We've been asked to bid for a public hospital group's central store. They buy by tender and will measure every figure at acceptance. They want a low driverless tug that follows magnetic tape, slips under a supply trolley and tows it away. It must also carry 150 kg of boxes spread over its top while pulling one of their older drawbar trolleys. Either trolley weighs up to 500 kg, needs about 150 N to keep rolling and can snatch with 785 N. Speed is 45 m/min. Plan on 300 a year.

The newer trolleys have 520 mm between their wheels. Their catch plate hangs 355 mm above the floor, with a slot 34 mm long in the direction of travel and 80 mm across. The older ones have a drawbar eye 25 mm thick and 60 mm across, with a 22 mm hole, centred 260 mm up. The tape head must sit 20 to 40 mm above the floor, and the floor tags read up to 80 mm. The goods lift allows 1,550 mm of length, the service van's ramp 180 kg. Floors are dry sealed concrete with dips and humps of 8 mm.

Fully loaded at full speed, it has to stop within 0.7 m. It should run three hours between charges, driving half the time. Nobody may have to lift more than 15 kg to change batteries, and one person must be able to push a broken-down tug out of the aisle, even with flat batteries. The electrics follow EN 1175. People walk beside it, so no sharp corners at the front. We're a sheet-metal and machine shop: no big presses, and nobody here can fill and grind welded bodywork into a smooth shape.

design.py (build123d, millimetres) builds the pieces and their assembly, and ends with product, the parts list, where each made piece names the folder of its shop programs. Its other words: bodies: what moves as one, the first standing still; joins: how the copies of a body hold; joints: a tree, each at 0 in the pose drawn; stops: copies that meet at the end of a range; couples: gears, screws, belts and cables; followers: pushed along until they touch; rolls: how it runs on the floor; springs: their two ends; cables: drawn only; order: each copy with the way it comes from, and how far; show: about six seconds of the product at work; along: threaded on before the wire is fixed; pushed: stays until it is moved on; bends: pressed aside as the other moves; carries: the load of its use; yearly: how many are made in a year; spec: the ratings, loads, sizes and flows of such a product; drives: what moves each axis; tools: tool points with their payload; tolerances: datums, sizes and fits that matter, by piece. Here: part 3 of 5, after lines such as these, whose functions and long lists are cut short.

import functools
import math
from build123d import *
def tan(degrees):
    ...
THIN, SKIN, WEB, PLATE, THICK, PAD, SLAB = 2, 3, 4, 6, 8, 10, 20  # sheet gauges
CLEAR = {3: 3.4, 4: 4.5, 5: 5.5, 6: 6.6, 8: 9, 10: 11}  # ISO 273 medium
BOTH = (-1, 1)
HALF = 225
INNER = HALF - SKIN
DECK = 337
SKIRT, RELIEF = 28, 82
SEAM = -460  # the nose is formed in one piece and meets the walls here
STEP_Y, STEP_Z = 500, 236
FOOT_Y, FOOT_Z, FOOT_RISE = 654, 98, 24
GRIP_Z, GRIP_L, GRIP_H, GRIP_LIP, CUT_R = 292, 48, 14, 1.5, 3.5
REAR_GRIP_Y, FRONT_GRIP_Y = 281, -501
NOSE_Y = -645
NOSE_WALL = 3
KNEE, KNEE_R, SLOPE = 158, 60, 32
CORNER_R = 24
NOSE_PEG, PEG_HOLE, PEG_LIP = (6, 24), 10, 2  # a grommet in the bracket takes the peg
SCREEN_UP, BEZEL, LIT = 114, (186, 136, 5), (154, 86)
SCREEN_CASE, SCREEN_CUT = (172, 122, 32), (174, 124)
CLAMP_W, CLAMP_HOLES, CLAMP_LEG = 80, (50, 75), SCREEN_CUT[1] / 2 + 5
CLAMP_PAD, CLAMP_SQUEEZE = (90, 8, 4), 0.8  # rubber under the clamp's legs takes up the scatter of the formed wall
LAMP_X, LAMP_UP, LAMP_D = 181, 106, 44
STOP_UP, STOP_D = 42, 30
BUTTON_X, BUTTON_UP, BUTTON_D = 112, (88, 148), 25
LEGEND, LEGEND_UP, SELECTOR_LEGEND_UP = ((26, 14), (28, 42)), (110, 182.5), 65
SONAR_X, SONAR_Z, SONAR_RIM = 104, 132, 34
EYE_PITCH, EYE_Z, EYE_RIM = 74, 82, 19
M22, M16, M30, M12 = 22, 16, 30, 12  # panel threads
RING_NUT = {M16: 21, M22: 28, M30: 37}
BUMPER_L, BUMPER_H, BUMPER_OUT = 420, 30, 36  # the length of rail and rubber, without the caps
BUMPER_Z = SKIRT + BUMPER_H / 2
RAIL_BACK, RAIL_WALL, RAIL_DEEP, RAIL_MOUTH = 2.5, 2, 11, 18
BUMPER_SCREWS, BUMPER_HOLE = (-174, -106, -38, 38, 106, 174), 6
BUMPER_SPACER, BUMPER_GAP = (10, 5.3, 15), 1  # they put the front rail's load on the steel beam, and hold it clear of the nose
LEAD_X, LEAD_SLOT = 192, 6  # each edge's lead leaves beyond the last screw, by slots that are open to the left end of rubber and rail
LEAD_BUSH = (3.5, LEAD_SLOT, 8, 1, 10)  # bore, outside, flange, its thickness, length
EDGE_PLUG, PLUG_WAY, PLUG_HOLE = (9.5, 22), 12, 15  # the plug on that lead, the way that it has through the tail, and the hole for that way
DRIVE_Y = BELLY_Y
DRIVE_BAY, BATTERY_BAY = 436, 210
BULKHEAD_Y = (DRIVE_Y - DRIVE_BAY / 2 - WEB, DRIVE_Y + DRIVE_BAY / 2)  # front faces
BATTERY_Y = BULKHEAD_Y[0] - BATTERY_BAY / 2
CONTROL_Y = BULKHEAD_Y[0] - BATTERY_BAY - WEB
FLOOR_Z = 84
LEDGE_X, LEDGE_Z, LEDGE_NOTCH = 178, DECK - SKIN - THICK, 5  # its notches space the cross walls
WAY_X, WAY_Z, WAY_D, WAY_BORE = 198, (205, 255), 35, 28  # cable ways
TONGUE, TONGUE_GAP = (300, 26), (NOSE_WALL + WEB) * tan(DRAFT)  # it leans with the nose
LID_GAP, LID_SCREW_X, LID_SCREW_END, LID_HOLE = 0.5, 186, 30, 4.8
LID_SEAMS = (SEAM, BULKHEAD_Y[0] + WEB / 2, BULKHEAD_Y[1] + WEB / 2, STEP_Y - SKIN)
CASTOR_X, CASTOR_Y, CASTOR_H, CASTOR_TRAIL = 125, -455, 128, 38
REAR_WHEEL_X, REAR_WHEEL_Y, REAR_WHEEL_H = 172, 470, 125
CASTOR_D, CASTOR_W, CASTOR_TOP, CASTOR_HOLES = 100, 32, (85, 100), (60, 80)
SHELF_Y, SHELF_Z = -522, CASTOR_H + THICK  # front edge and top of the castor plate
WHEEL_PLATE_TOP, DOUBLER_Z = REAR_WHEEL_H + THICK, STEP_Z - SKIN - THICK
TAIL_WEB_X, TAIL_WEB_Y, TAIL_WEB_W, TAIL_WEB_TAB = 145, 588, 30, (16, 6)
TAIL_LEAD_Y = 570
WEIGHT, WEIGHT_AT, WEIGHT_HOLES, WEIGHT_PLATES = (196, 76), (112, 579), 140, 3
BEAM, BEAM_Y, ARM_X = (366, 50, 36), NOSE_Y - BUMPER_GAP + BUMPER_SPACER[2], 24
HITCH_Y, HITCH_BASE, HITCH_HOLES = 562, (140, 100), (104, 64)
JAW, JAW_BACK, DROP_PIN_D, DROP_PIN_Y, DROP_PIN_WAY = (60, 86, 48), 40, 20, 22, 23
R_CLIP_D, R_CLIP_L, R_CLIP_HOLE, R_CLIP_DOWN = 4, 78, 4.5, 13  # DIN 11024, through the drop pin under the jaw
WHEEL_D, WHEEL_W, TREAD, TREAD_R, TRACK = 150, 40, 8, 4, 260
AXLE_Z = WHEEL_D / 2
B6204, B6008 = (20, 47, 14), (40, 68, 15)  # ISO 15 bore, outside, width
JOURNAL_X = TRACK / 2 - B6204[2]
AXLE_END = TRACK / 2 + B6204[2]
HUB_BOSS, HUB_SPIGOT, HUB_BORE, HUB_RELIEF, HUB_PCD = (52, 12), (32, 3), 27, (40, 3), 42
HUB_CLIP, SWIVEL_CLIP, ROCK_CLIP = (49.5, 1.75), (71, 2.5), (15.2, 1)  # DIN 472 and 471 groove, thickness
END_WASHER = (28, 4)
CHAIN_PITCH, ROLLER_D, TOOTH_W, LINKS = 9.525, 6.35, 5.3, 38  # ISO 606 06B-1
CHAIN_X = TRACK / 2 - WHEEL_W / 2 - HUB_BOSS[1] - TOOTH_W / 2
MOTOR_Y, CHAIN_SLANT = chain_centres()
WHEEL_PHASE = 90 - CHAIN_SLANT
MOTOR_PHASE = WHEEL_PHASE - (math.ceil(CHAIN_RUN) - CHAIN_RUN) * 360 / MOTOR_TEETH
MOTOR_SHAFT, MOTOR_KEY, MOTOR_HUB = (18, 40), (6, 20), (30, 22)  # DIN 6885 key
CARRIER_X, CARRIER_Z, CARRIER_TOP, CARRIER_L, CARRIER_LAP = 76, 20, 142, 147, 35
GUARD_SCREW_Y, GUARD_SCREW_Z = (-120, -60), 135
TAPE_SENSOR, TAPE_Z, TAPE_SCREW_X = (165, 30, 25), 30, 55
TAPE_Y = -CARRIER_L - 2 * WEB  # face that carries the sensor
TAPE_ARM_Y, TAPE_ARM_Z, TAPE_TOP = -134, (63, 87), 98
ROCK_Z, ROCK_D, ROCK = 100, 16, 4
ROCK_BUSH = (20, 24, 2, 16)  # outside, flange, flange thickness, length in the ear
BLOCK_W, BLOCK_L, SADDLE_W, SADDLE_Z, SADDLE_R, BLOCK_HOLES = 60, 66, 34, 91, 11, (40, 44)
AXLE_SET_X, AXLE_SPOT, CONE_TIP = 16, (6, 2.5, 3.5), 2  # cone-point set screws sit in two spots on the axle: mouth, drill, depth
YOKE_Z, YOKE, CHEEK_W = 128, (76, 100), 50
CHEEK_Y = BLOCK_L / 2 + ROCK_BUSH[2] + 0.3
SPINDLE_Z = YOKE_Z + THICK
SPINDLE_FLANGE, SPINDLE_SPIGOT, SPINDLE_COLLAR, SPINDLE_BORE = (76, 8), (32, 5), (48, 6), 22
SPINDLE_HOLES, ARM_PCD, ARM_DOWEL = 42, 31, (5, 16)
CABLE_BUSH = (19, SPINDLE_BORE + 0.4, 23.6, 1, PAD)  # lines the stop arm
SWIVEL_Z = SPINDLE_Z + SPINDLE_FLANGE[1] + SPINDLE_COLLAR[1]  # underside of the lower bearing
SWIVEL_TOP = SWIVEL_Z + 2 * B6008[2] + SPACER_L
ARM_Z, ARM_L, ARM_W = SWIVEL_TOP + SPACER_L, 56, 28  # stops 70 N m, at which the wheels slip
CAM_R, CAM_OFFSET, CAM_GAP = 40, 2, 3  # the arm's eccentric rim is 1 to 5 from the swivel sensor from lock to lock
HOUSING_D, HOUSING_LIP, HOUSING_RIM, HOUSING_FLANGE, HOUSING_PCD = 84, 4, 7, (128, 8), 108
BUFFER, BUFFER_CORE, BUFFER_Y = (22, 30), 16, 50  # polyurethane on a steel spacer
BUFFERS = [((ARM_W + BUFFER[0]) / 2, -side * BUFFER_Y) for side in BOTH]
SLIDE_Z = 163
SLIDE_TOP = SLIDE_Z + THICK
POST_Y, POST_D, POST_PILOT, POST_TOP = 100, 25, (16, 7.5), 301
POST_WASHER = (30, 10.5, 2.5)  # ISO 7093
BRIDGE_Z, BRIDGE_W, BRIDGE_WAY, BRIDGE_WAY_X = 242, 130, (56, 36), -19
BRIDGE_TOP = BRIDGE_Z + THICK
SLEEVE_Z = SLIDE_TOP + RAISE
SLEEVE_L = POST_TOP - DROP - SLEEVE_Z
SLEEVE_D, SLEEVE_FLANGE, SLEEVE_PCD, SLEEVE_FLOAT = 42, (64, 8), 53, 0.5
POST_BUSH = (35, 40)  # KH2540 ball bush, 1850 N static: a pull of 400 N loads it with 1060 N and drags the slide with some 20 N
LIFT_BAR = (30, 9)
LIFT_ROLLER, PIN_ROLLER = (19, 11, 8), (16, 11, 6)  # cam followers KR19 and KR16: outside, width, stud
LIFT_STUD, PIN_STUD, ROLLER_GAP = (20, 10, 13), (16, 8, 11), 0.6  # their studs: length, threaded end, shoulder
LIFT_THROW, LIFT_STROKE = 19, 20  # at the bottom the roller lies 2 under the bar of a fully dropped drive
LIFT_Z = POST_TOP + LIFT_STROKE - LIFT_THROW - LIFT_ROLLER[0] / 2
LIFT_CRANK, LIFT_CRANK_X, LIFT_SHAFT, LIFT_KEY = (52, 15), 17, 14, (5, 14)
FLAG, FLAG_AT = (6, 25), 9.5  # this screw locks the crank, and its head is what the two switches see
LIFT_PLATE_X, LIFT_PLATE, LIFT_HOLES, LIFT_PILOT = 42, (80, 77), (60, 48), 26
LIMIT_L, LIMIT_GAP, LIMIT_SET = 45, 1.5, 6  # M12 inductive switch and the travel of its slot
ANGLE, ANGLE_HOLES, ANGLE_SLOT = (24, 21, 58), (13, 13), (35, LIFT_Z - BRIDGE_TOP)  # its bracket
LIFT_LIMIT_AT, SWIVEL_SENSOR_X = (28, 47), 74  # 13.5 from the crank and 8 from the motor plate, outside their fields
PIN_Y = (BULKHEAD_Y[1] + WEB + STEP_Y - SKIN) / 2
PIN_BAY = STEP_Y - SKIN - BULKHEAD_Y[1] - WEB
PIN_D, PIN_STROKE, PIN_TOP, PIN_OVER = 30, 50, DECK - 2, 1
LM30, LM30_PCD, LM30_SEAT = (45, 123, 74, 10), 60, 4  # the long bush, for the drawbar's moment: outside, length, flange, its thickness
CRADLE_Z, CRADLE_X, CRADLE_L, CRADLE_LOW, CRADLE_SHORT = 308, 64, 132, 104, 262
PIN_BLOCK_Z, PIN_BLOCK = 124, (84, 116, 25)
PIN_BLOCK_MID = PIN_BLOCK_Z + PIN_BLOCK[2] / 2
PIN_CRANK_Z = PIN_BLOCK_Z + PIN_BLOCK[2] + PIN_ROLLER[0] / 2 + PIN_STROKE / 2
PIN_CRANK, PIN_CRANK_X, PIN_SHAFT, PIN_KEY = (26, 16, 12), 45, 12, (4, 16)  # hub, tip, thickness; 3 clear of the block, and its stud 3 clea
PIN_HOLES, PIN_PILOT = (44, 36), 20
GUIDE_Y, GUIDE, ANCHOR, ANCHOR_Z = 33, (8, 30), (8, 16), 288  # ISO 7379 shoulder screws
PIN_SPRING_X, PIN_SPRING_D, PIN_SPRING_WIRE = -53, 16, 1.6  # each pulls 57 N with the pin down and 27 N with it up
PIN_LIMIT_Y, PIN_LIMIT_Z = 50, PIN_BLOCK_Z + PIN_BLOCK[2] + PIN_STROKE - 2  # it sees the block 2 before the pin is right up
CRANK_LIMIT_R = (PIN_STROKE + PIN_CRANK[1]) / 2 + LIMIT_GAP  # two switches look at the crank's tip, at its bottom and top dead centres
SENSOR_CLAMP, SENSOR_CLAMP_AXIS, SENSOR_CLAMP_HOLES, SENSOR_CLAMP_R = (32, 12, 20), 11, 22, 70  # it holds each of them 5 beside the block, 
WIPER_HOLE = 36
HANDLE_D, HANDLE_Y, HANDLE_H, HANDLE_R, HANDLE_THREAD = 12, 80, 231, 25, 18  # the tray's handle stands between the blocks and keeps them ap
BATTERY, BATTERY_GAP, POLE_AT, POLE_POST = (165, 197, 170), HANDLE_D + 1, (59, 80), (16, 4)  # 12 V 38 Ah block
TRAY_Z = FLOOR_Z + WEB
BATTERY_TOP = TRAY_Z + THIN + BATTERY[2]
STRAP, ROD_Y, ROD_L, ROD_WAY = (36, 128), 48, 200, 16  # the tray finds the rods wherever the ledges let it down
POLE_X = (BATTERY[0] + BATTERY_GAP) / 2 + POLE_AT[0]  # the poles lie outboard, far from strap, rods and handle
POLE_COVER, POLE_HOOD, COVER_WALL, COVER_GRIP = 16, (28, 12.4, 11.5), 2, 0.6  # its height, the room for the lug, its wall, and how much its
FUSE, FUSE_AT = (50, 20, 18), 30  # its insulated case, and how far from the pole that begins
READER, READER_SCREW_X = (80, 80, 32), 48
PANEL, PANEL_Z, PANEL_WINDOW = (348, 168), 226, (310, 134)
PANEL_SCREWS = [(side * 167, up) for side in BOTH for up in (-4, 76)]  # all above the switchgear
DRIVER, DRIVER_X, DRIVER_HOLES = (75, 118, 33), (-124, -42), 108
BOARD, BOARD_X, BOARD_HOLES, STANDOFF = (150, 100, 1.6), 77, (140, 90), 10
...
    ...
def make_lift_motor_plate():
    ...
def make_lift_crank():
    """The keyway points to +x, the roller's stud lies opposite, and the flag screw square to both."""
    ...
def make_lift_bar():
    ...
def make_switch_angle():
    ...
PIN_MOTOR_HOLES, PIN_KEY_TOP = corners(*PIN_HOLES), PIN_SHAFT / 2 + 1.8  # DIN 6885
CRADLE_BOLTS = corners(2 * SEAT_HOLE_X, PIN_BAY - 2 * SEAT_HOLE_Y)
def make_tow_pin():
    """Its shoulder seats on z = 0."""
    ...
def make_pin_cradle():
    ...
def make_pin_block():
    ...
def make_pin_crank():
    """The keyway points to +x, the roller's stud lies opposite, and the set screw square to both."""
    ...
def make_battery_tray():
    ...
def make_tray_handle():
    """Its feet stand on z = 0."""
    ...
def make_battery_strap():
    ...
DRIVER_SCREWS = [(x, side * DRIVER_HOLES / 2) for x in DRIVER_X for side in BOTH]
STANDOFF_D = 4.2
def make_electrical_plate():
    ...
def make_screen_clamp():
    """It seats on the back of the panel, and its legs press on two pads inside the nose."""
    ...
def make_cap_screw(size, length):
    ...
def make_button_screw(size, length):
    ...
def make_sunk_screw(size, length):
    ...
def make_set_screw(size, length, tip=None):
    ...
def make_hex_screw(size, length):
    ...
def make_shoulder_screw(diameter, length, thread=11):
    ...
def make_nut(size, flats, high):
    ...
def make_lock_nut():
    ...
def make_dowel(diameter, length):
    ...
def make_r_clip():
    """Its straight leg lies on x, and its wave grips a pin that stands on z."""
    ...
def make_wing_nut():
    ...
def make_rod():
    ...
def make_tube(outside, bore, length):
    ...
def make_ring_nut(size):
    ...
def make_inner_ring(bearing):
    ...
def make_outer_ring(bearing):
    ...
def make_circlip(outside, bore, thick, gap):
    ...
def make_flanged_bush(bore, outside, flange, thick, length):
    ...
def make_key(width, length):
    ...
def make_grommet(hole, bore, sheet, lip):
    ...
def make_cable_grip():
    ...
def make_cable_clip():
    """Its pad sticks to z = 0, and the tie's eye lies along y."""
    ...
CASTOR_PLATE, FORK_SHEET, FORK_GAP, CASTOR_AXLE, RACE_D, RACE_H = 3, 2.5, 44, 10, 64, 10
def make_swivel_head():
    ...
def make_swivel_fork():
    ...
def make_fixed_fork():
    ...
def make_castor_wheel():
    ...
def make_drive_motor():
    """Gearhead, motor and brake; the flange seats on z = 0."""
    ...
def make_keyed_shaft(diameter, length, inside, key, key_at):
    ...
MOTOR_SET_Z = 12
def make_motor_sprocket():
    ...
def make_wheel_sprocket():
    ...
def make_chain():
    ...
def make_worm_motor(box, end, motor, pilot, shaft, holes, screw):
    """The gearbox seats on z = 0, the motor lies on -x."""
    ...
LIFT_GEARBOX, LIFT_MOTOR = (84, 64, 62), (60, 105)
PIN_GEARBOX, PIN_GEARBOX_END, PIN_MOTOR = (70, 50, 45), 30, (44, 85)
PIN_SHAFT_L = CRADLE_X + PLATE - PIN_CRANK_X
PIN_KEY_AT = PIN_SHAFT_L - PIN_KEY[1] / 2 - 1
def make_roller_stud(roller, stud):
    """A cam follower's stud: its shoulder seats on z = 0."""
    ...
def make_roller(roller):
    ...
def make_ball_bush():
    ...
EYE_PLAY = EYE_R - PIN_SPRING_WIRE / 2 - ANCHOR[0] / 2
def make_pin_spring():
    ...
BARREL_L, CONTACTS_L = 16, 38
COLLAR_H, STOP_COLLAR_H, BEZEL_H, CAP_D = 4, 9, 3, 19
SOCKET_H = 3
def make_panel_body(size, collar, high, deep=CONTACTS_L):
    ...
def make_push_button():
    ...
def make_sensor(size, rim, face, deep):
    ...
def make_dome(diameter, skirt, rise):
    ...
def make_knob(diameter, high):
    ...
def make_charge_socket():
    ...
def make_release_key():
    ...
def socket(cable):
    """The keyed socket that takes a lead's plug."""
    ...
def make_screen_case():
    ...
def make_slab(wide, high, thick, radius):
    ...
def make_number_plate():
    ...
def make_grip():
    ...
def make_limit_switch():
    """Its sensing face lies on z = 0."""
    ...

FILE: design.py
def make_sensor_clamp():
    """It seats on z = 0 and holds a switch along y; one of its two screws draws the slit shut."""
    with BuildPart() as clamp:
        Box(*SENSOR_CLAMP, align=ON_FLOOR)
        with Locations(facing((0, 0, SENSOR_CLAMP_AXIS), AFT)):
            Hole(M12 / 2)
        with Locations((0, 0, SENSOR_CLAMP_AXIS)):
            Box(SENSOR_CLAMP[0], SENSOR_CLAMP[1], 1, align=(Align.MIN, Align.CENTER, Align.CENTER), mode=Mode.SUBTRACT)
        with GridLocations(SENSOR_CLAMP_HOLES, 0, 2, 1):
            Hole(CLEAR[4] / 2)
    return clamp.part


def make_edge_plug():
    """Its shoulder seats on z = 0, and its nose fills the socket."""
    with BuildPart() as plug:
        Cylinder(EDGE_PLUG[0] / 2, EDGE_PLUG[1], align=ON_FLOOR)
        chamfer(rims(plug, EDGE_PLUG), 2)
        Cylinder(BUS_D / 2 + 1, SOCKET_H, align=HANGING)
    return plug.part


def make_flanged_box(size, ears, holes, thick):
    """A unit with two fixing ears; it seats on z = 0."""
    with BuildPart() as unit:
        with BuildSketch():
            RectangleRounded(*size[:2], 3)
        extrude(amount=size[2])
        with BuildSketch():
            RectangleRounded(*ears, 3)
        extrude(amount=thick)
        with Locations(*holes):
            Hole(CLEAR[4] / 2)
    return unit.part


DRIVER_EAR = 11


def make_motor_driver():
    wide, long, high = DRIVER
    with BuildPart() as driver:
        add(make_flanged_box((wide, long - 2 * DRIVER_EAR, high), (wide, long), [(0, side * DRIVER_HOLES / 2) for side in BOTH], WEB))
        with Locations((0, 0, high)):
            with GridLocations(6, 0, 10, 1):  # cooling fins between the plugs
                Box(3, 26, 8, mode=Mode.SUBTRACT)
            with Locations((0, MOTOR_PORT)):
                add(socket(MOTOR_CABLE_D))
            with Locations(*[(side * x, y) for x, y in (BUS_PORT, SAFE_PORT) for side in BOTH]):
                add(socket(BUS_D))
        with Locations(*[facing((side * POWER_PORT[0], DRIVER_EAR - long / 2, POWER_PORT[1]), FORE) for side in BOTH]):
            add(socket(FEED_D))
    return driver.part


def make_tag_reader():
    with BuildPart() as reader:
        add(make_flanged_box(READER, (2 * READER_SCREW_X + 14, 30), [(side * READER_SCREW_X, 0) for side in BOTH], WEB))
        with Locations(facing((0, READER[1] / 2, READER[2] / 2), AFT)):
            add(socket(BUS_D))
    return reader.part


def make_junction_box():
    wide, deep, high = JUNCTION
    with BuildPart() as box:
        add(make_flanged_box(JUNCTION, (JUNCTION_HOLES + 12, 24), [(side * JUNCTION_HOLES / 2, 0) for side in BOTH], WEB))
        with Locations((0, PORT_Y, high)):
            with GridLocations(PORT_PITCH, 0, 6, 1):
                add(socket(LEAD_D))
        with Locations(facing((0, deep / 2, high / 2), AFT, LEFT)):
            with GridLocations(2 * PORT_PITCH, 0, 3, 1):
                add(socket(BUS_D))
        with Locations(facing((TRUNK_PORT[0], -deep / 2, TRUNK_PORT[1]), FORE, LEFT)):
            add(socket(TRUNK_D))
        with Locations(*[facing((side * wide / 2, *EDGE_PORT), (side, 0, 0)) for side in BOTH]):  # the rear edge's way through the box
            add(socket(BUS_D))
    return box.part


def make_nose_junction_box():
    """It sticks to z = 0; the leads plug into its back, the trunk and the safety cable into its top."""
    wide, high, deep = NOSE_BOX
    with BuildPart() as box:
        add(make_slab(*NOSE_BOX, 3))
        with Locations((0, 0, deep)):
            with GridLocations(*NOSE_PORTS, 2):
                add(socket(BUS_D))
        for side, cable in ((1, TRUNK_D), (-1, PAIR_D)):
            with Locations(facing((side * NOSE_TRUNK_X, high / 2, deep / 2), AFT)):
                add(socket(cable))
    return box.part


def make_tape_sensor():
    wide, deep, high = TAPE_SENSOR
    with BuildPart() as sensor:
        Box(wide, high, deep, align=ON_FLOOR)
        fillet(sensor.edges().filter_by(Axis.Y), 3)
        with Locations((-TAPE_SCREW_X, 0), (TAPE_SCREW_X, 0)):
            Hole(CLEAR[4] / 2)
        with Locations(facing((TAPE_PORT_X, high / 2, deep / 2), AFT)):
            add(socket(BUS_D))
    return sensor.part


def make_battery():
    with BuildPart() as battery:
        with BuildSketch():
            RectangleRounded(*BATTERY[:2], 6)
        extrude(amount=BATTERY[2])
        with Locations(*[(POLE_AT[0], side * POLE_AT[1], BATTERY[2]) for side in BOTH]):
            Cylinder(POLE_POST[0] / 2, POLE_POST[1], align=ON_FLOOR)
            with Locations((0, 0, POLE_POST[1])):
                Hole(6 / 2, 12)
    return battery.part


LUG_L, LUG_D, LUG_T = 24, 7, 1.5


def make_lug():
    with BuildPart() as lug:
        with BuildSketch():
            with Locations((3, 0)):
                SlotCenterToCenter(6, 12)
        extrude(amount=LUG_T)
        Hole(CLEAR[6] / 2)
        with Locations(facing((9, 0, LUG_D / 2), LEFT)):
            Cylinder(LUG_D / 2, LUG_L - 9, align=ON_FLOOR)
    return lug.part


def make_battery_fuse():
    """Its tab takes a lug's place on the pole, and its case lies on the battery."""
    with BuildPart() as fuse:
        add(make_lug())
        with Locations(facing((LUG_L, 0, LUG_D / 2), LEFT)):
            Cylinder(LUG_D / 2, FUSE_AT - LUG_L, align=ON_FLOOR)
        with Locations((FUSE_AT + FUSE[0] / 2, 0, -POLE_POST[1])):
            add(make_slab(*FUSE, 3))
    return fuse.part


def make_pole_cover():
    """It stands on the battery, grips the pole's post and hoods the lug, which lies along x."""
    long, wide, high = POLE_HOOD
    outward = (Align.MIN, Align.CENTER, Align.MIN)
    with BuildPart() as cover:
        Cylinder(POLE_POST[0] / 2 + COVER_WALL, POLE_COVER, align=ON_FLOOR)
        fillet(cover.edges().sort_by(Axis.Z)[-1], COVER_WALL)
        Box(long, wide + 2 * COVER_WALL, high + COVER_WALL, align=outward)
        Cylinder((POLE_POST[0] - COVER_GRIP) / 2, POLE_COVER - COVER_WALL, align=ON_FLOOR, mode=Mode.SUBTRACT)
        Box(long, wide, high, align=outward, mode=Mode.SUBTRACT)
    return cover.part


def make_din_rail():
    wide, base, high, sheet = DIN_RAIL
    with BuildPart() as rail:
        Box(DIN_L, base, high, align=ON_FLOOR)
        with Locations((0, 0, high)):
            Box(DIN_L, wide, sheet, align=HANGING)
        with Locations((0, 0, sheet)):
            Box(DIN_L, base - 2 * sheet, high, align=ON_FLOOR, mode=Mode.SUBTRACT)
        with Locations((-DIN_SCREW_X, 0), (DIN_SCREW_X, 0)):
            Hole(CLEAR[5] / 2)
    return rail.part


def make_module(wide, face=45, toggle=False, aerial=0, plug=0):
    """Switchgear that clips on the rail; its terminals are in the two shoulders."""
    rail, base, high, sheet = DIN_RAIL
    with BuildPart() as module:
        with Locations((0, 0, high - 4)):
            Box(wide - 0.4, MODULE_L, MODULE_SHOULDER - high + 4, align=ON_FLOOR)
            Box(wide - 0.4, face, MODULE_H - high + 4, align=ON_FLOOR)
        with Locations((0, 0, high)):
            Box(wide, rail, sheet, align=HANGING, mode=Mode.SUBTRACT)
            Box(wide, rail - 1.6, high, align=HANGING, mode=Mode.SUBTRACT)
        with Locations((0, 0, MODULE_SHOULDER)):  # terminal screws
            with GridLocations(TERMINAL_PITCH, MODULE_L - 14, int(wide // TERMINAL_PITCH), 2):
                Hole(3, 4)
        with Locations((0, 0, MODULE_H)):
            if toggle:
                Box(wide / 2, 6, 8, align=ON_FLOOR)
            if aerial:
                Cylinder(4, aerial, align=ON_FLOOR)
            if plug:
                add(socket(plug))
    return module.part


def make_safety_relay():
    with BuildPart() as relay:
        add(make_module(RELAY_W, plug=PAIR_D))
        with Locations(facing((RELAY_PORT[0], -MODULE_L / 2, RELAY_PORT[1]), FORE)):
            add(socket(BUS_D))
    return relay.part


# ================================================================ where the units stand
DRIVE = Pos(0, DRIVE_Y)
HALVES = [DRIVE, DRIVE * Rot(0, 0, 180)]  # left wheel with the front motor, right wheel with the rear one
PIN = Pos(0, PIN_Y)
HITCH = Pos(0, HITCH_Y, STEP_Z)
BUMPERS = [facing((0, NOSE_Y - BUMPER_GAP, BUMPER_Z), FORE, LEFT), facing((0, FOOT_Y, BUMPER_Z), AFT, LEFT)]
CASTORS = [Pos(side * CASTOR_X, CASTOR_Y, CASTOR_H) for side in BOTH]
CASTOR_HEADS = [place * Rot(0, 0, 90) for place in CASTORS]
REAR_WHEELS = [Pos(side * REAR_WHEEL_X, REAR_WHEEL_Y, REAR_WHEEL_H) for side in BOTH]
BATTERIES = [Pos(0, BATTERY_Y, TRAY_Z + THIN) * Rot(0, 0, turn) * Pos((BATTERY[0] + BATTERY_GAP) / 2, 0) for turn in (180, 0)]
# the pack's plus and minus in front, then the two poles that the link joins; each is turned the way its lead leaves
POLES = [Pos(side * POLE_X, BATTERY_Y + end * POLE_AT[1], BATTERY_TOP + POLE_POST[1]) * Rot(0, 0, turn) for side, end, turn in ((-1, -1, 90), (1, -1, 120), (-1, 1, 0), (1, 1, 180))]
PANEL_PLACE = facing((0, CONTROL_Y, PANEL_Z), FORE, LEFT)
DIN = Pos(0, DIN_Y, SHELF_Z)
LIFT_SHAFT_PLACE = DRIVE * facing((LIFT_PLATE_X + THICK, 0, LIFT_Z), RIGHT, UP)
LIFT_CRANK_PLACE = DRIVE * facing((LIFT_CRANK_X, 0, LIFT_Z), LEFT, UP)
PIN_SHAFT_PLACE = PIN * facing((CRADLE_X + PLATE, 0, PIN_CRANK_Z), RIGHT, UP)
LIFT_SHAFT_L = LIFT_PLATE_X + THICK - LIFT_CRANK_X
PIN_CRANK_PLACE = PIN * facing((PIN_CRANK_X, 0, PIN_CRANK_Z), LEFT, UP)
FLAG_R = LIFT_SHAFT / 2 + FLAG[1] + FLAG[0]
NOSE_BOX_PLACE = facing((0, NOSE_Y + NOSE_WALL, NOSE_BOX_Z), AFT, RIGHT)
EDGE_PORT_Y, EDGE_PORT_Z = JUNCTION_AT[1] + EDGE_PORT[0], WHEEL_PLATE_TOP + EDGE_PORT[1]
EDGE_PLUG_PLACES = [DIN * facing((RELAY_X + RELAY_PORT[0], -MODULE_L / 2 - SOCKET_H, RELAY_PORT[1]), FORE),
                    facing((JUNCTION_AT[0] - JUNCTION[0] / 2 - SOCKET_H, EDGE_PORT_Y, EDGE_PORT_Z), RIGHT)]
CLIP_PLACES = [*[facing((-INNER, y, CLIP_Z), LEFT, UP) for y in CLIP_Y], Pos(LEAD_CLIP_X[0], BEAM_Y + LEAD_CLIP_BACK, SKIRT + WEB), facing((LEAD_CLIP_X[1], FOOT_Y - SKIN, BUMPER_Z), FORE, UP)]
SENSOR_CLAMP_PLACES = [PIN * facing((CRADLE_X, 0, PIN_CRANK_Z + side * SENSOR_CLAMP_R), RIGHT, AFT) for side in BOTH]
CRANK_LIMIT_PLACES = [PIN * facing((CRADLE_X - SENSOR_CLAMP_AXIS, 0, PIN_CRANK_Z + side * CRANK_LIMIT_R), (0, 0, side)) for side in BOTH]
ANGLE_PLACES = [DRIVE * Pos(0, 0, SLIDE_TOP) * SWIVEL_ANGLE_PLACE, *[DRIVE * Pos(0, 0, BRIDGE_TOP) * place for place in LIFT_ANGLE_PLACES]]
# the swivel sensor, the lift's two limit switches and the pin block's: its place on the near face of its bracket, how far it stands out, and the bracket's gauge
LIMITS = [
    (ANGLE_PLACES[0] * facing((0, 0, ANGLE_SLOT[0]), AFT), SWIVEL_SENSOR_X - CAM_R - CAM_GAP, SKIN),
    *[(place * facing((0, 0, ANGLE_SLOT[1]), AFT), LIFT_LIMIT_AT[1] - FLAG_R - LIMIT_GAP, SKIN) for place in ANGLE_PLACES[1:]],
    (PIN * facing((CRADLE_X, PIN_LIMIT_Y, PIN_LIMIT_Z), LEFT), CRADLE_X - PIN_BLOCK[0] / 2 - LIMIT_GAP, PLATE),
]
M22_PLACES = [*LAMP_PLACES, STOP_PLACE, SELECTOR_PLACE, *BUTTON_PLACES, *TAIL_LAMP_PLACES, *TAIL_SOCKET_PLACES]
CORNER_SAG, SONAR_SAG = (radius - math.sqrt(radius**2 - reach**2) for radius, reach in (  # these nuts bear on a curved wall
    (CORNER_R - NOSE_WALL, RING_NUT[M16] / 2), (KNEE_R - NOSE_WALL, SONAR_Z + RING_NUT[M30] / 2 - KNEE + KNEE_R * tan(SLOPE / 2))))


def axial(x, y=0, z=AXLE_Z, turn=0):
    """A place on a shaft that lies across the vehicle, looking outward."""
    return facing((x, y, z), LEFT, FORE) * Rot(0, 0, turn)


def across(y):
    """A place for a wall whose front face lies at y."""
    return facing((0, y + WEB, 0), FORE, LEFT)

if __name__ == "__main__":
    cap, button, sunk, grub, hexagon = make_cap_screw, make_button_screw, make_sunk_screw, make_set_screw, make_hex_screw
    ledge, bulkhead, seat, bumper_arm = make_ledge(), make_bulkhead(), make_seat(), make_bumper_arm()
    bumper_rail, bumper_rubber, bumper_cap, bumper_switch = make_bumper_rail(), make_bumper_rubber(), make_bumper_cap(), make_slab(BUMPER_L - 6, *TAPE_SWITCH, 1)
    swivel_head, swivel_fork, fixed_fork, castor_wheel = make_swivel_head(), make_swivel_fork(), make_fixed_fork(), make_castor_wheel()
    carrier_side, hub, tread, end_washer, guard = make_carrier_side(), make_hub(), make_tread(), make_end_washer(), make_chain_guard()
    motor, chain, motor_sprocket, wheel_sprocket = make_drive_motor(), make_chain(), make_motor_sprocket(), make_wheel_sprocket()
    key_at = CHAIN_X - CARRIER_X - TOOTH_W / 2 + MOTOR_HUB[1] / 2
    motor_shaft, motor_key = make_keyed_shaft(*MOTOR_SHAFT, 29.9, MOTOR_KEY, key_at), make_key(*MOTOR_KEY)
    wheel_inner, wheel_outer, swivel_inner, swivel_outer = make_inner_ring(B6204), make_outer_ring(B6204), make_inner_ring(B6008), make_outer_ring(B6008)
    hub_clip, rock_clip = make_circlip(HUB_CLIP[0], 41, HUB_CLIP[1], 7), make_circlip(19.6, *ROCK_CLIP, 3.3)
    cheek, rock_bush, inner_spacer, buffer = make_yoke_cheek(), make_flanged_bush(ROCK_D, *ROCK_BUSH), make_inner_spacer(), make_tube(BUFFER[0], BUFFER_CORE, BUFFER[1])
    post, sleeve, spring, post_bush = make_post(), make_sleeve(), make_suspension_spring(), make_tube(POST_BUSH[0], POST_D + SHAFT_PLAY, POST_BUSH[1])
    angle, limit_switch, limit_nut = make_switch_angle(), make_limit_switch(), make_nut(M12, 18, 6)
    guide, anchor, pin_spring = make_shoulder_screw(*GUIDE), make_shoulder_screw(*ANCHOR), make_pin_spring()
    buffer_core, dowel, lead_bush, lock_nut = make_tube(BUFFER_CORE, 8.4, BUFFER[1]), make_dowel(*ARM_DOWEL), make_flanged_bush(*LEAD_BUSH), make_lock_nut()
    washer4, washer6, washer10, wave_washer = make_tube(9, 4.3, 0.8), make_tube(12, 6.4, 1.6), make_tube(20, 10.5, 2), make_tube(12, 6.4, 0.5)
    tail_web, counterweight, nose_bracket, bumper_spacer = make_tail_web(), make_counterweight(), make_nose_bracket(), make_tube(*BUMPER_SPACER)
    stop_button, mushroom, post_washer, cable_clip = make_panel_body(M22, 28, STOP_COLLAR_H), make_dome(STOP_D, 7, 4), make_tube(*POST_WASHER), make_cable_clip()
    battery, lug, rod, wing_nut, nut6 = make_battery(), make_lug(), make_rod(), make_wing_nut(), make_nut(6, 10, 5.2)
    driver, standoff, breaker = make_motor_driver(), make_tube(STANDOFF_D, 3, STANDOFF), make_module(BREAKER_W, toggle=True)
    grommet, grip = make_grommet(WAY_D, WAY_BORE, WEB, 2), make_grip()
    lamp, lens = make_panel_body(M22, LAMP_D, COLLAR_H), make_dome(LAMP_D - 3, 8, 11)
    push_button, button_cap = make_push_button(), make_dome(CAP_D, BEZEL_H + 2, 1)
    sonar, eye = make_sensor(M30, SONAR_RIM, 22, 45), make_sensor(M16, EYE_RIM, 11, 30)
    nut16, nut22, nut30 = make_ring_nut(M16), make_ring_nut(M22), make_ring_nut(M30)
    legends, clamp_pad = [make_slab(*size, 0.6, 2) for size in LEGEND], make_slab(*CLAMP_PAD, 1)
    peg, peg_grommet = make_dowel(*NOSE_PEG), make_grommet(PEG_HOLE, NOSE_PEG[0], WEB, PEG_LIP)
    edge_plug, sensor_clamp, pole_cover = make_edge_plug(), make_sensor_clamp(), make_pole_cover()

    assembly = Compound(children=[
        Pos(HALF, 0) * make_left_wall(),  # Left wall-1
        Pos(-HALF, 0) * make_right_wall(),  # Right wall-1
        Pos() * make_tail_sheet(),  # Tail sheet-1
        *[Pos(side * LID_SCREW_X, 0, LEDGE_Z + THICK / 2) * Rot(0, 90 - 90 * side, 0) * ledge for side in BOTH],  # Ledge
        across(SEAM) * make_hoop(),  # Hoop-1
        across(CONTROL_Y) * make_control_bulkhead(),  # Control bulkhead-1
        *[across(y) * bulkhead for y in BULKHEAD_Y],  # Bulkhead
        NOSE_TOP * Pos(0, -TONGUE_GAP, -NOSE_WALL) * make_tongue(),  # Tongue-1
        Pos(0, BATTERY_Y, FLOOR_Z) * make_battery_floor(),  # Battery floor-1
        Pos(0, 0, CASTOR_H) * make_castor_plate(),  # Castor plate-1
        Pos(0, 0, REAR_WHEEL_H) * make_wheel_plate(),  # Wheel plate-1
        HITCH * Pos(0, 0, -SKIN) * make_hitch_doubler(),  # Hitch doubler-1
        *[facing((side * TAIL_WEB_X, TAIL_WEB_Y, (WHEEL_PLATE_TOP + DOUBLER_Z) / 2), LEFT, AFT) * tail_web for side in BOTH],  # Tail web
        *[Pos(x, y, REAR_WHEEL_H - k * SLAB) * counterweight for k in range(WEIGHT_PLATES) for x, y in WEIGHTS],  # Counterweight
        *[facing((x, y, REAR_WHEEL_H - WEIGHT_PLATES * SLAB), DOWN) * cap(8, 70) for x, y in WEIGHT_BOLTS],  # Weight bolt
        *[unit * Rot(0, 0, turn) * Pos(0, -bay / 2, z) * seat for unit, bay, z in ((DRIVE, DRIVE_BAY, BRIDGE_Z), (PIN, PIN_BAY, CRADLE_Z)) for turn in (0, 180)],  # Seat
        Pos(0, BEAM_Y, SKIRT) * make_bumper_beam(),  # Bumper beam-1
        *[facing((side * ARM_X, 0, 0), LEFT, AFT) * bumper_arm for side in BOTH],  # Bumper arm
        *[across(y) * Pos(x, z, WEB) * grommet for y in (CONTROL_Y, *BULKHEAD_Y) for x, z in WAYS],  # Grommet
        *[place * cable_clip for place in CLIP_PLACES],  # Cable clip
        *[place * grip for place in (*FRONT_GRIP_PLACES, *[facing((side * HALF, REAR_GRIP_Y, GRIP_Z), (side, 0, 0), AFT) for side in BOTH])],  # Finger grip

        Pos(0, sum(LID_SEAMS[:2]) / 2, DECK) * make_front_lid(),  # Front lid-1
        Pos(0, sum(LID_SEAMS[1:3]) / 2, DECK) * make_drive_lid(),  # Drive lid-1
        Pos(0, sum(LID_SEAMS[2:]) / 2, DECK) * make_pin_lid(),  # Pin lid-1
        *[Pos(side * LID_SCREW_X, y, DECK) * sunk(4, 10) for side in BOTH for y in LID_SCREW_Y],  # Lid screw
        PIN * Pos(0, 0, DECK) * make_grommet(WIPER_HOLE, PIN_D, SKIN, 1),  # Wiper ring-1

        Pos() * make_nose(),  # Nose-1
        *[place * sunk(4, 8) for place in NOSE_SCREW_PLACES],  # Nose screw
        *[place * nose_bracket for place in NOSE_BRACKET_PLACES],  # Nose bracket
        *[facing((x, y, SHELF_Z + PEG_LIP), DOWN) * peg_grommet for x, y in NOSE_PEGS],  # Peg grommet
        *[Pos(x, y, CASTOR_H) * peg for x, y in NOSE_PEGS],  # Nose peg
        NOSE_BOX_PLACE * make_nose_junction_box(),  # Nose junction box-1
        SCREEN_PLACE * make_screen_case(),  # Touch panel-1
        SCREEN_PLACE * Pos(0, 0, BEZEL[2] - 2) * make_slab(*LIT, 1.5, 0.5),  # Touch glass-1
        *[SCREEN_PLACE * Pos(0, side * CLAMP_LEG, -NOSE_WALL - CLAMP_PAD[2]) * clamp_pad for side in BOTH],  # Clamp pad
        SCREEN_PLACE * make_screen_clamp(),  # Screen clamp-1
        *[SCREEN_PLACE * facing((x, y, -SCREEN_CASE[2] - THIN), DOWN) * cap(4, 8) for x, y in corners(*CLAMP_HOLES)],  # Clamp screw
        *[place * lamp for place in (*LAMP_PLACES, *TAIL_LAMP_PLACES)],  # Lamp
        *[place * Pos(0, 0, COLLAR_H) * lens for place in (*LAMP_PLACES, *TAIL_LAMP_PLACES)],  # Lamp lens
        *[place * stop_button for place in (STOP_PLACE, TAIL_STOP_PLACE)],  # Stop button
        *[place * Pos(0, 0, STOP_COLLAR_H) * mushroom for place in (STOP_PLACE, TAIL_STOP_PLACE)],  # Stop mushroom
        SELECTOR_PLACE * make_panel_body(M22, 28, COLLAR_H),  # Selector-1
        SELECTOR_PLACE * Pos(0, 0, COLLAR_H) * make_knob(22, 15),  # Selector knob-1
        *[place * push_button for place in BUTTON_PLACES[:2]],  # Black button
        BUTTON_PLACES[2] * push_button,  # Green button-1
        BUTTON_PLACES[3] * push_button,  # Yellow button-1
        *[place * button_cap for place in BUTTON_PLACES[:2]],  # Black button cap
        BUTTON_PLACES[2] * button_cap,  # Green button cap-1
        BUTTON_PLACES[3] * button_cap,  # Yellow button cap-1
        *[on_nose(SLOPED, side * BUTTON_X, LEGEND_UP[0]) * legends[0] for side in BOTH],  # Small legend plate
        on_nose(SLOPED, LAMP_X, SELECTOR_LEGEND_UP) * legends[0],  # Small legend plate-3
        *[on_nose(SLOPED, side * BUTTON_X, LEGEND_UP[1]) * legends[1] for side in BOTH],  # Tall legend plate
        Pos(0, NOSE_Y) * make_number_plate(),  # Number plate-1
        *[place * sonar for place in SONAR_PLACES],  # Ultrasonic sensor
        *[place * Pos(0, 0, -NOSE_WALL - SONAR_SAG) * nut30 for place in SONAR_PLACES],  # M30 nut
        *[place * eye for place in (*EYE_PLACES, *CORNER_EYE_PLACES)],  # Infrared sensor
        *[place * Pos(0, 0, -NOSE_WALL - sag) * nut16 for places, sag in ((EYE_PLACES, 0), (CORNER_EYE_PLACES, CORNER_SAG)) for place in places],  # M16 nut
        ISOLATOR_PLACE * make_panel_body(M22, 40, COLLAR_H),  # Isolator-1
        ISOLATOR_PLACE * Pos(0, 0, COLLAR_H) * make_knob(34, 18),  # Isolator knob-1
        CHARGE_PLACE * make_charge_socket(),  # Charge socket-1
        SOUNDER_PLACE * make_sensor(M22, 29, 18, CONTACTS_L),  # Sounder-1
        RELEASE_PLACE * make_panel_body(M22, 28, COLLAR_H),  # Release switch-1
        RELEASE_PLACE * Pos(0, 0, COLLAR_H) * make_release_key(),  # Release key-1
        *[place * Pos(0, 0, -SKIN) * nut22 for place in M22_PLACES],  # M22 nut

        *[place * bumper_rail for place in BUMPERS],  # Bumper rail
        *[BUMPERS[0] * Pos(x, 0, RAIL_BACK) * hexagon(5, 30) for x in BUMPER_SCREWS],  # Front bumper screw
        *[BUMPERS[0] * Pos(x, 0, -BUMPER_SPACER[2]) * bumper_spacer for x in BUMPER_SCREWS],  # Bumper spacer
        *[BUMPERS[1] * Pos(x, 0, RAIL_BACK) * hexagon(5, 16) for x in BUMPER_SCREWS],  # Rear bumper screw
        *[place * facing((x, 0, -wall), DOWN) * lock_nut for place, wall in zip(BUMPERS, (BUMPER_SPACER[2] + WEB, SKIN)) for x in BUMPER_SCREWS],  # Bumper nut
        *[place * Pos(LEAD_X, 0, RAIL_BACK) * lead_bush for place in BUMPERS],  # Lead bush
        Pos(0, TAIL_LEAD_Y, WHEEL_PLATE_TOP) * make_flanged_bush(PLUG_WAY, PLUG_HOLE + 0.3, PLUG_HOLE + 3, 1, THICK),  # Plug bush-1
        *[place * edge_plug for place in EDGE_PLUG_PLACES],  # Edge plug
        *[place * bumper_rubber for place in BUMPERS],  # Bumper rubber
        *[place * Pos(0, 0, SWITCH_OUT) * bumper_switch for place in BUMPERS],  # Bumper switch
        *[place * Rot(0, 0, turn) * Pos(BUMPER_L / 2, 0) * bumper_cap for place in BUMPERS for turn in (0, 180)],  # Bumper cap

        HITCH * make_hitch_base(),  # Hitch base-1
        HITCH * Pos(0, 0, THICK) * make_hitch_jaw(),  # Hitch jaw-1
        *[HITCH * Pos(x, y, THICK) * sunk(8, 20) for x, y in corners(*HITCH_HOLES)],  # Hitch bolt
        HITCH * Pos(0, DROP_PIN_Y, THICK + JAW[2]) * make_drop_pin(),  # Drop pin-1
        HITCH * Pos(0, DROP_PIN_Y, THICK + JAW[2] - R_CLIP_DOWN) * make_r_clip(),  # R-clip-1

        *[place * swivel_head for place in CASTOR_HEADS],  # Castor head
        *[place * swivel_fork for place in CASTORS],  # Castor fork
        *[place * axial(0, CASTOR_TRAIL, CASTOR_D / 2 - CASTOR_H) * castor_wheel for place in CASTORS],  # Castor wheel
        *[place * fixed_fork for place in REAR_WHEELS],  # Rear fork
        *[place * axial(0, 0, CASTOR_D / 2 - REAR_WHEEL_H) * castor_wheel for place in REAR_WHEELS],  # Rear wheel
        *[place * facing((x, y, -CASTOR_PLATE), DOWN) * button(8, 10) for place in (*CASTOR_HEADS, *REAR_WHEELS) for x, y in corners(*CASTOR_HOLES)],  # Castor bolt

        DRIVE * Pos(0, 0, CARRIER_Z) * make_carrier_base(),  # Carrier base-1
        *[half * facing((CARRIER_X, 0, 0), LEFT, AFT) * carrier_side for half in HALVES],  # Carrier side
        DRIVE * Pos(0, 0, BLOCK_Z) * make_axle_block(),  # Axle block-1
        *[DRIVE * facing((x, y, CARRIER_Z), DOWN) * sunk(6, 20) for x, y in corners(*BLOCK_HOLES)],  # Block screw
        DRIVE * axial(0) * make_axle(),  # Axle-1
        *[DRIVE * facing((side * AXLE_SET_X, (AXLE_SPOT[0] - CONE_TIP - AXLE_FIT) / 2 - 20, AXLE_Z), FORE) * grub(8, 20, CONE_TIP) for side in BOTH],  # Axle set screw
        *[half * axial(CARRIER_X, -MOTOR_Y) * motor for half in HALVES],  # Drive motor
        *[half * axial(CARRIER_X, -MOTOR_Y, turn=MOTOR_PHASE) * motor_shaft for half in HALVES],  # Drive motor shaft
        *[half * axial(CARRIER_X + PLATE, -MOTOR_Y) * Pos(*at) * hexagon(8, 20) for half in HALVES for at in MOTOR_HOLES],  # Motor screw
        *[half * axial(CARRIER_X, -MOTOR_Y, turn=MOTOR_PHASE) * Pos(MOTOR_SHAFT[0] / 2 - 0.6 * MOTOR_KEY[0], 0, key_at) * motor_key for half in HALVES],  # Motor key
        *[half * axial(CHAIN_X, -MOTOR_Y, turn=MOTOR_PHASE) * motor_sprocket for half in HALVES],  # Motor sprocket
        *[half * axial(CHAIN_X, -MOTOR_Y, turn=MOTOR_PHASE) * facing((0, MOTOR_SHAFT[0] / 2 + 6, MOTOR_SET_Z), AFT) * grub(5, 6) for half in HALVES],  # Sprocket set screw
        *[half * axial(CHAIN_X) * chain for half in HALVES],  # Chain
        *[half * axial(CHAIN_X, turn=WHEEL_PHASE) * wheel_sprocket for half in HALVES],  # Wheel sprocket
        *[half * axial(CHAIN_X, turn=WHEEL_PHASE) * facing((x, y, -TOOTH_W / 2), DOWN) * cap(5, 12) for half in HALVES for x, y in bolt_circle(HUB_PCD, 4)],  # Sprocket screw
        *[half * axial(TRACK / 2, turn=WHEEL_PHASE) * hub for half in HALVES],  # Hub
        *[half * axial(TRACK / 2) * tread for half in HALVES],  # Tread
        *[half * axial(x) * wheel_inner for half in HALVES for x in (JOURNAL_X, TRACK / 2)],  # Wheel bearing inner
        *[half * axial(x) * wheel_outer for half in HALVES for x in (JOURNAL_X, TRACK / 2)],  # Wheel bearing outer
        *[half * axial(AXLE_END) * hub_clip for half in HALVES],  # Hub circlip
        *[half * axial(AXLE_END) * end_washer for half in HALVES],  # End washer
        *[half * axial(AXLE_END + END_WASHER[1]) * button(8, 20) for half in HALVES],  # Axle screw
        *[half * Pos(CARRIER_X + PLATE, 0) * guard for half in HALVES],  # Chain guard
        *[half * axial(CARRIER_X + PLATE + THIN, y, GUARD_SCREW_Z) * cap(4, 8) for half in HALVES for y in GUARD_SCREW_Y],  # Guard screw
        DRIVE * make_tape_bracket(),  # Tape bracket-1
        *[DRIVE * axial(CARRIER_X + PLATE + WEB, TAPE_ARM_Y, z) * washer4 for z in TAPE_ARM_Z],  # Tape bracket washer
        *[DRIVE * axial(CARRIER_X + PLATE + WEB + 0.8, TAPE_ARM_Y, z) * cap(4, 10) for z in TAPE_ARM_Z],  # Tape bracket screw
        DRIVE * facing((0, TAPE_Y, TAPE_Z + TAPE_SENSOR[2] / 2), FORE, LEFT) * make_tape_sensor(),  # Tape sensor-1
        *[DRIVE * facing((side * TAPE_SCREW_X, TAPE_Y - TAPE_SENSOR[1], TAPE_Z + TAPE_SENSOR[2] / 2), FORE) * button(4, 35) for side in BOTH],  # Tape sensor screw

        *[half * facing((0, BLOCK_L / 2, ROCK_Z), AFT) * rock_bush for half in HALVES],  # Rock bush
        DRIVE * facing((0, 0, ROCK_Z), AFT) * make_rock_pin(),  # Rock pin-1
        *[half * facing((0, ROCK_GROOVE_Y, ROCK_Z), AFT) * rock_clip for half in HALVES],  # Rock circlip
        DRIVE * Pos(0, 0, YOKE_Z) * make_yoke_plate(),  # Yoke plate-1
        *[half * facing((0, -CHEEK_Y, ROCK_Z), FORE, LEFT) * cheek for half in HALVES],  # Yoke cheek
        DRIVE * Pos(0, 0, SPINDLE_Z) * make_spindle(),  # Spindle-1
        *[DRIVE * facing((x, y, YOKE_Z), DOWN) * sunk(6, 16) for x, y in corners(SPINDLE_HOLES, SPINDLE_HOLES)],  # Spindle screw
        *[DRIVE * Pos(0, 0, z) * swivel_inner for z in (SWIVEL_Z, SWIVEL_TOP - B6008[2])],  # Swivel bearing inner
        *[DRIVE * Pos(0, 0, z) * swivel_outer for z in (SWIVEL_Z, SWIVEL_TOP - B6008[2])],  # Swivel bearing outer
        *[DRIVE * Pos(0, 0, z) * inner_spacer for z in (SWIVEL_Z + B6008[2], SWIVEL_TOP)],  # Inner spacer
        DRIVE * Pos(0, 0, SWIVEL_Z + B6008[2]) * make_outer_spacer(),  # Outer spacer-1
        DRIVE * Pos(0, 0, SWIVEL_TOP) * make_circlip(SWIVEL_CLIP[0], 59, SWIVEL_CLIP[1], 9),  # Swivel circlip-1
        *[DRIVE * Pos(x, y, SPINDLE_Z + SPINDLE_L - DOWEL_DEEP) * dowel for x, y in DOWELS],  # Arm dowel
        DRIVE * Pos(0, 0, ARM_Z) * make_stop_arm(),  # Stop arm-1
        DRIVE * Pos(0, 0, ARM_Z + PAD) * make_flanged_bush(*CABLE_BUSH),  # Cable bush-1
        DRIVE * Pos(0, 0, SPINDLE_Z - SPINDLE_SPIGOT[1]) * make_cable_grip(),  # Cable grip-1
        *[DRIVE * Pos(x, y, ARM_Z + PAD) * cap(4, 20) for x, y in bolt_circle(ARM_PCD, 4, 45)],  # Arm screw
        DRIVE * Pos(0, 0, SLIDE_TOP) * make_swivel_housing(),  # Swivel housing-1
        *[DRIVE * Pos(x, y, SLIDE_TOP + HOUSING_FLANGE[1]) * cap(6, 16) for x, y in bolt_circle(HOUSING_PCD, 4, 45)],  # Housing screw
        *[DRIVE * Pos(x, y, SLIDE_TOP + HOUSING_FLANGE[1]) * buffer_core for x, y in BUFFERS],  # Buffer core
        *[DRIVE * Pos(x, y, SLIDE_TOP + HOUSING_FLANGE[1]) * buffer for x, y in BUFFERS],  # Swivel buffer
        *[DRIVE * Pos(x, y, SLIDE_TOP + HOUSING_FLANGE[1] + BUFFER[1]) * cap(8, 40) for x, y in BUFFERS],  # Buffer screw

        DRIVE * Pos(0, 0, SLIDE_Z) * make_slide_plate(),  # Slide plate-1
        *[DRIVE * Pos(x, y, SLIDE_TOP) * post for x, y in POSTS],  # Post
        *[DRIVE * facing((x, y, SLIDE_Z), DOWN) * post_washer for x, y in POSTS],  # Post washer
        *[DRIVE * facing((x, y, SLIDE_Z - POST_WASHER[2]), DOWN) * button(10, 20) for x, y in POSTS],  # Post foot screw
        *[DRIVE * Pos(x, y, SLIDE_TOP) * spring for x, y in POSTS],  # Suspension spring
        DRIVE * Pos(0, 0, POST_TOP) * make_lift_bar(),  # Lift bar-1
        *[DRIVE * Pos(x, y, POST_TOP + LIFT_BAR[1]) * sunk(10, 30) for x, y in POSTS],  # Lift bar screw
        DRIVE * Pos(0, 0, BRIDGE_Z) * make_bridge(),  # Bridge-1
        *[DRIVE * Pos(x, y, BRIDGE_TOP) * washer10 for x, y in BRIDGE_BOLTS],  # Bridge washer
        *[DRIVE * Pos(x, y, BRIDGE_TOP + 2) * cap(10, 20) for x, y in BRIDGE_BOLTS],  # Bridge bolt
        *[DRIVE * Pos(x, y, BRIDGE_TOP) * sleeve for x, y in POSTS],  # Sleeve
        *[DRIVE * Pos(x, y, z) * post_bush for x, y in POSTS for z in (SLEEVE_Z + 1, SLEEVE_Z + SLEEVE_L - POST_BUSH[1] - 1)],  # Post bush
        *[DRIVE * Pos(x, y, BRIDGE_TOP + SLEEVE_FLANGE[1]) * Pos(*at) * cap(5, 14) for x, y in POSTS for at in bolt_circle(SLEEVE_PCD, 4, 45)],  # Sleeve screw
        DRIVE * facing((LIFT_PLATE_X, 0, LIFT_Z), LEFT, AFT) * make_lift_motor_plate(),  # Lift motor plate-1
        LIFT_SHAFT_PLACE * Rot(0, 0, -90) * make_worm_motor(LIFT_GEARBOX, LIFT_GEARBOX[0] / 2, LIFT_MOTOR, LIFT_PILOT, LIFT_SHAFT, corners(*LIFT_HOLES), 6),  # Lift motor-1
        LIFT_SHAFT_PLACE * make_keyed_shaft(LIFT_SHAFT, LIFT_SHAFT_L, 19.9, LIFT_KEY, LIFT_SHAFT_L - LIFT_CRANK[1] / 2),  # Lift motor shaft-1
        *[DRIVE * facing((LIFT_PLATE_X, y, LIFT_Z + z), RIGHT) * cap(6, 16) for y, z in corners(*LIFT_HOLES)],  # Lift motor screw
        LIFT_SHAFT_PLACE * Pos(LIFT_SHAFT / 2 - 0.6 * LIFT_KEY[0], 0, LIFT_SHAFT_L - LIFT_CRANK[1] / 2) * make_key(*LIFT_KEY),  # Lift key-1
        LIFT_CRANK_PLACE * make_lift_crank(),  # Lift crank-1
        LIFT_CRANK_PLACE * facing((0, LIFT_SHAFT / 2 + FLAG[1], FLAG_AT), AFT) * cap(*FLAG),  # Flag screw-1
        LIFT_CRANK_PLACE * facing((-LIFT_THROW, 0, 0), DOWN) * make_roller_stud(LIFT_ROLLER, LIFT_STUD),  # Lift roller stud-1
        LIFT_CRANK_PLACE * facing((-LIFT_THROW, 0, -ROLLER_GAP), DOWN) * make_roller(LIFT_ROLLER),  # Lift roller-1
        LIFT_CRANK_PLACE * Pos(-LIFT_THROW, 0, LIFT_CRANK[1]) * Rot(0, 0, 90) * make_nut(8, 13, 4),  # Lift roller nut-1
        *[place * angle for place in ANGLE_PLACES],  # Switch angle

        *[place * Pos(x, y, SKIN) * cap(4, 10) for place in ANGLE_PLACES for x, y in ANGLE_SCREWS],  # Angle screw
        LIMITS[0][0] * Pos(0, 0, -LIMITS[0][1]) * limit_switch,  # Swivel sensor-1
        *[place * Pos(0, 0, -out) * limit_switch for place, out, gauge in LIMITS[1:]],  # Limit switch
        *[place * Pos(0, 0, z) * limit_nut for place, out, gauge in LIMITS for z in (-6, gauge)],  # Limit switch nut
        *[place * limit_switch for place in CRANK_LIMIT_PLACES],  # Crank switch
        *[place * sensor_clamp for place in SENSOR_CLAMP_PLACES],  # Sensor clamp
        *[place * Pos(side * SENSOR_CLAMP_HOLES / 2, 0, SENSOR_CLAMP[2]) * cap(4, 25) for place in SENSOR_CLAMP_PLACES for side in BOTH],  # Sensor clamp screw

        PIN * make_pin_cradle(),  # Pin cradle-1
        *[PIN * Pos(x, y, CRADLE_Z + PLATE) * cap(10, 16) for x, y in CRADLE_BOLTS],  # Cradle bolt
        PIN * Pos(0, 0, CRADLE_Z + PLATE) * make_ball_bush(),  # Ball bush-1
        *[PIN * Pos(x, y, CRADLE_Z + PLATE + LM30_SEAT) * cap(6, 10) for x, y in bolt_circle(LM30_PCD, 4, 45)],  # Ball bush screw
        PIN * Pos(0, 0, PIN_BLOCK_Z + PIN_BLOCK[2]) * make_tow_pin(),  # Tow pin-1
        PIN * Pos(0, 0, PIN_BLOCK_Z) * make_pin_block(),  # Pin block-1
        PIN * facing((0, 0, PIN_BLOCK_Z), DOWN) * end_washer,  # End washer-3
        PIN * facing((0, 0, PIN_BLOCK_Z - END_WASHER[1]), DOWN) * button(8, 20),  # Pin screw-1
        *[PIN * facing((PIN_BLOCK[0] / 2, side * GUIDE_Y, PIN_BLOCK_MID), LEFT) * guide for side in BOTH],  # Guide screw
        *[PIN * facing((x, side * GUIDE_Y, z), way) * anchor for x, z, way in ((-PIN_BLOCK[0] / 2, PIN_BLOCK_MID, RIGHT), (-CRADLE_X, ANCHOR_Z, LEFT)) for side in BOTH],  # Spring anchor
        *[PIN * facing((-CRADLE_X - PLATE, side * GUIDE_Y, ANCHOR_Z), RIGHT) * nut6 for side in BOTH],  # Anchor nut
        *[PIN * Pos(PIN_SPRING_X, side * GUIDE_Y, PIN_BLOCK_MID + EYE_PLAY) * pin_spring for side in BOTH],  # Pin spring
        PIN_SHAFT_PLACE * Rot(0, 0, 180) * make_worm_motor(PIN_GEARBOX, PIN_GEARBOX_END, PIN_MOTOR, PIN_PILOT, PIN_SHAFT, PIN_MOTOR_HOLES, 5),  # Pin motor-1
        PIN_SHAFT_PLACE * make_keyed_shaft(PIN_SHAFT, PIN_SHAFT_L, 19.9, PIN_KEY, PIN_KEY_AT),  # Pin motor shaft-1
        *[PIN_SHAFT_PLACE * Pos(x, y, PLATE) * sunk(5, 14) for x, y in PIN_MOTOR_HOLES],  # Pin motor screw
        PIN_SHAFT_PLACE * Pos(PIN_SHAFT / 2 - 0.6 * PIN_KEY[0], 0, PIN_KEY_AT) * make_key(*PIN_KEY),  # Pin key-1
        PIN_CRANK_PLACE * make_pin_crank(),  # Pin crank-1
        PIN_CRANK_PLACE * facing((0, PIN_SHAFT / 2 + 8, PIN_CRANK[2] / 2), AFT) * grub(5, 8),  # Crank set screw-1
        PIN_CRANK_PLACE * facing((-PIN_STROKE / 2, 0, 0), DOWN) * make_roller_stud(PIN_ROLLER, PIN_STUD),  # Pin roller stud-1
        PIN_CRANK_PLACE * facing((-PIN_STROKE / 2, 0, -ROLLER_GAP), DOWN) * make_roller(PIN_ROLLER),  # Pin roller-1
        PIN_CRANK_PLACE * Pos(-PIN_STROKE / 2, 0, PIN_CRANK[2]) * make_nut(6, 10, 3),  # Pin roller nut-1

        Pos(0, BATTERY_Y, TRAY_Z) * make_battery_tray(),  # Battery tray-1
        Pos(0, BATTERY_Y, TRAY_Z + THIN) * make_tray_handle(),  # Tray handle-1
        *[facing((0, BATTERY_Y + side * HANDLE_Y, TRAY_Z), DOWN) * button(6, 16) for side in BOTH],  # Handle screw
        *[place * battery for place in BATTERIES],  # Battery
        *[Pos(0, BATTERY_Y + side * ROD_Y, FLOOR_Z - 8 + ROD_L) * rod for side in BOTH],  # Battery rod
        *[facing((0, BATTERY_Y + side * ROD_Y, FLOOR_Z), DOWN) * nut6 for side in BOTH],  # Rod nut
        Pos(0, BATTERY_Y, BATTERY_TOP) * make_battery_strap(),  # Battery strap-1
        *[Pos(0, BATTERY_Y + side * ROD_Y, BATTERY_TOP + WEB) * wave_washer for side in BOTH],  # Wave washer
        *[Pos(0, BATTERY_Y + side * ROD_Y, BATTERY_TOP + WEB + 0.5) * Rot(0, 0, 90) * wing_nut for side in BOTH],  # Wing nut
        *[place * lug for place in POLES[:3]],  # Battery lug
        POLES[3] * make_battery_fuse(),  # Battery fuse-1
        *[place * Pos(0, 0, LUG_T) * washer6 for place in POLES],  # Pole washer
        *[place * Pos(0, 0, LUG_T + 1.6) * cap(6, 12) for place in POLES],  # Pole screw
        *[place * Pos(0, 0, -POLE_POST[1]) * pole_cover for place in POLES[::3]],  # Red pole cover
        *[place * Pos(0, 0, -POLE_POST[1]) * pole_cover for place in POLES[1:3]],  # Black pole cover
        facing((0, BATTERY_Y, FLOOR_Z), DOWN, LEFT) * make_tag_reader(),  # Tag reader-1
        *[facing((side * READER_SCREW_X, BATTERY_Y, FLOOR_Z - WEB), DOWN) * cap(4, 8) for side in BOTH],  # Reader screw
        PANEL_PLACE * make_electrical_plate(),  # Electrical plate-1
        *[PANEL_PLACE * Pos(x, y, WEB) * cap(4, 8) for x, y in PANEL_SCREWS],  # Plate screw
        *[PANEL_PLACE * Pos(x, 0, WEB) * driver for x in DRIVER_X],  # Motor driver
        *[PANEL_PLACE * Pos(x, y, 2 * WEB) * cap(4, 8) for x, y in DRIVER_SCREWS],  # Driver screw
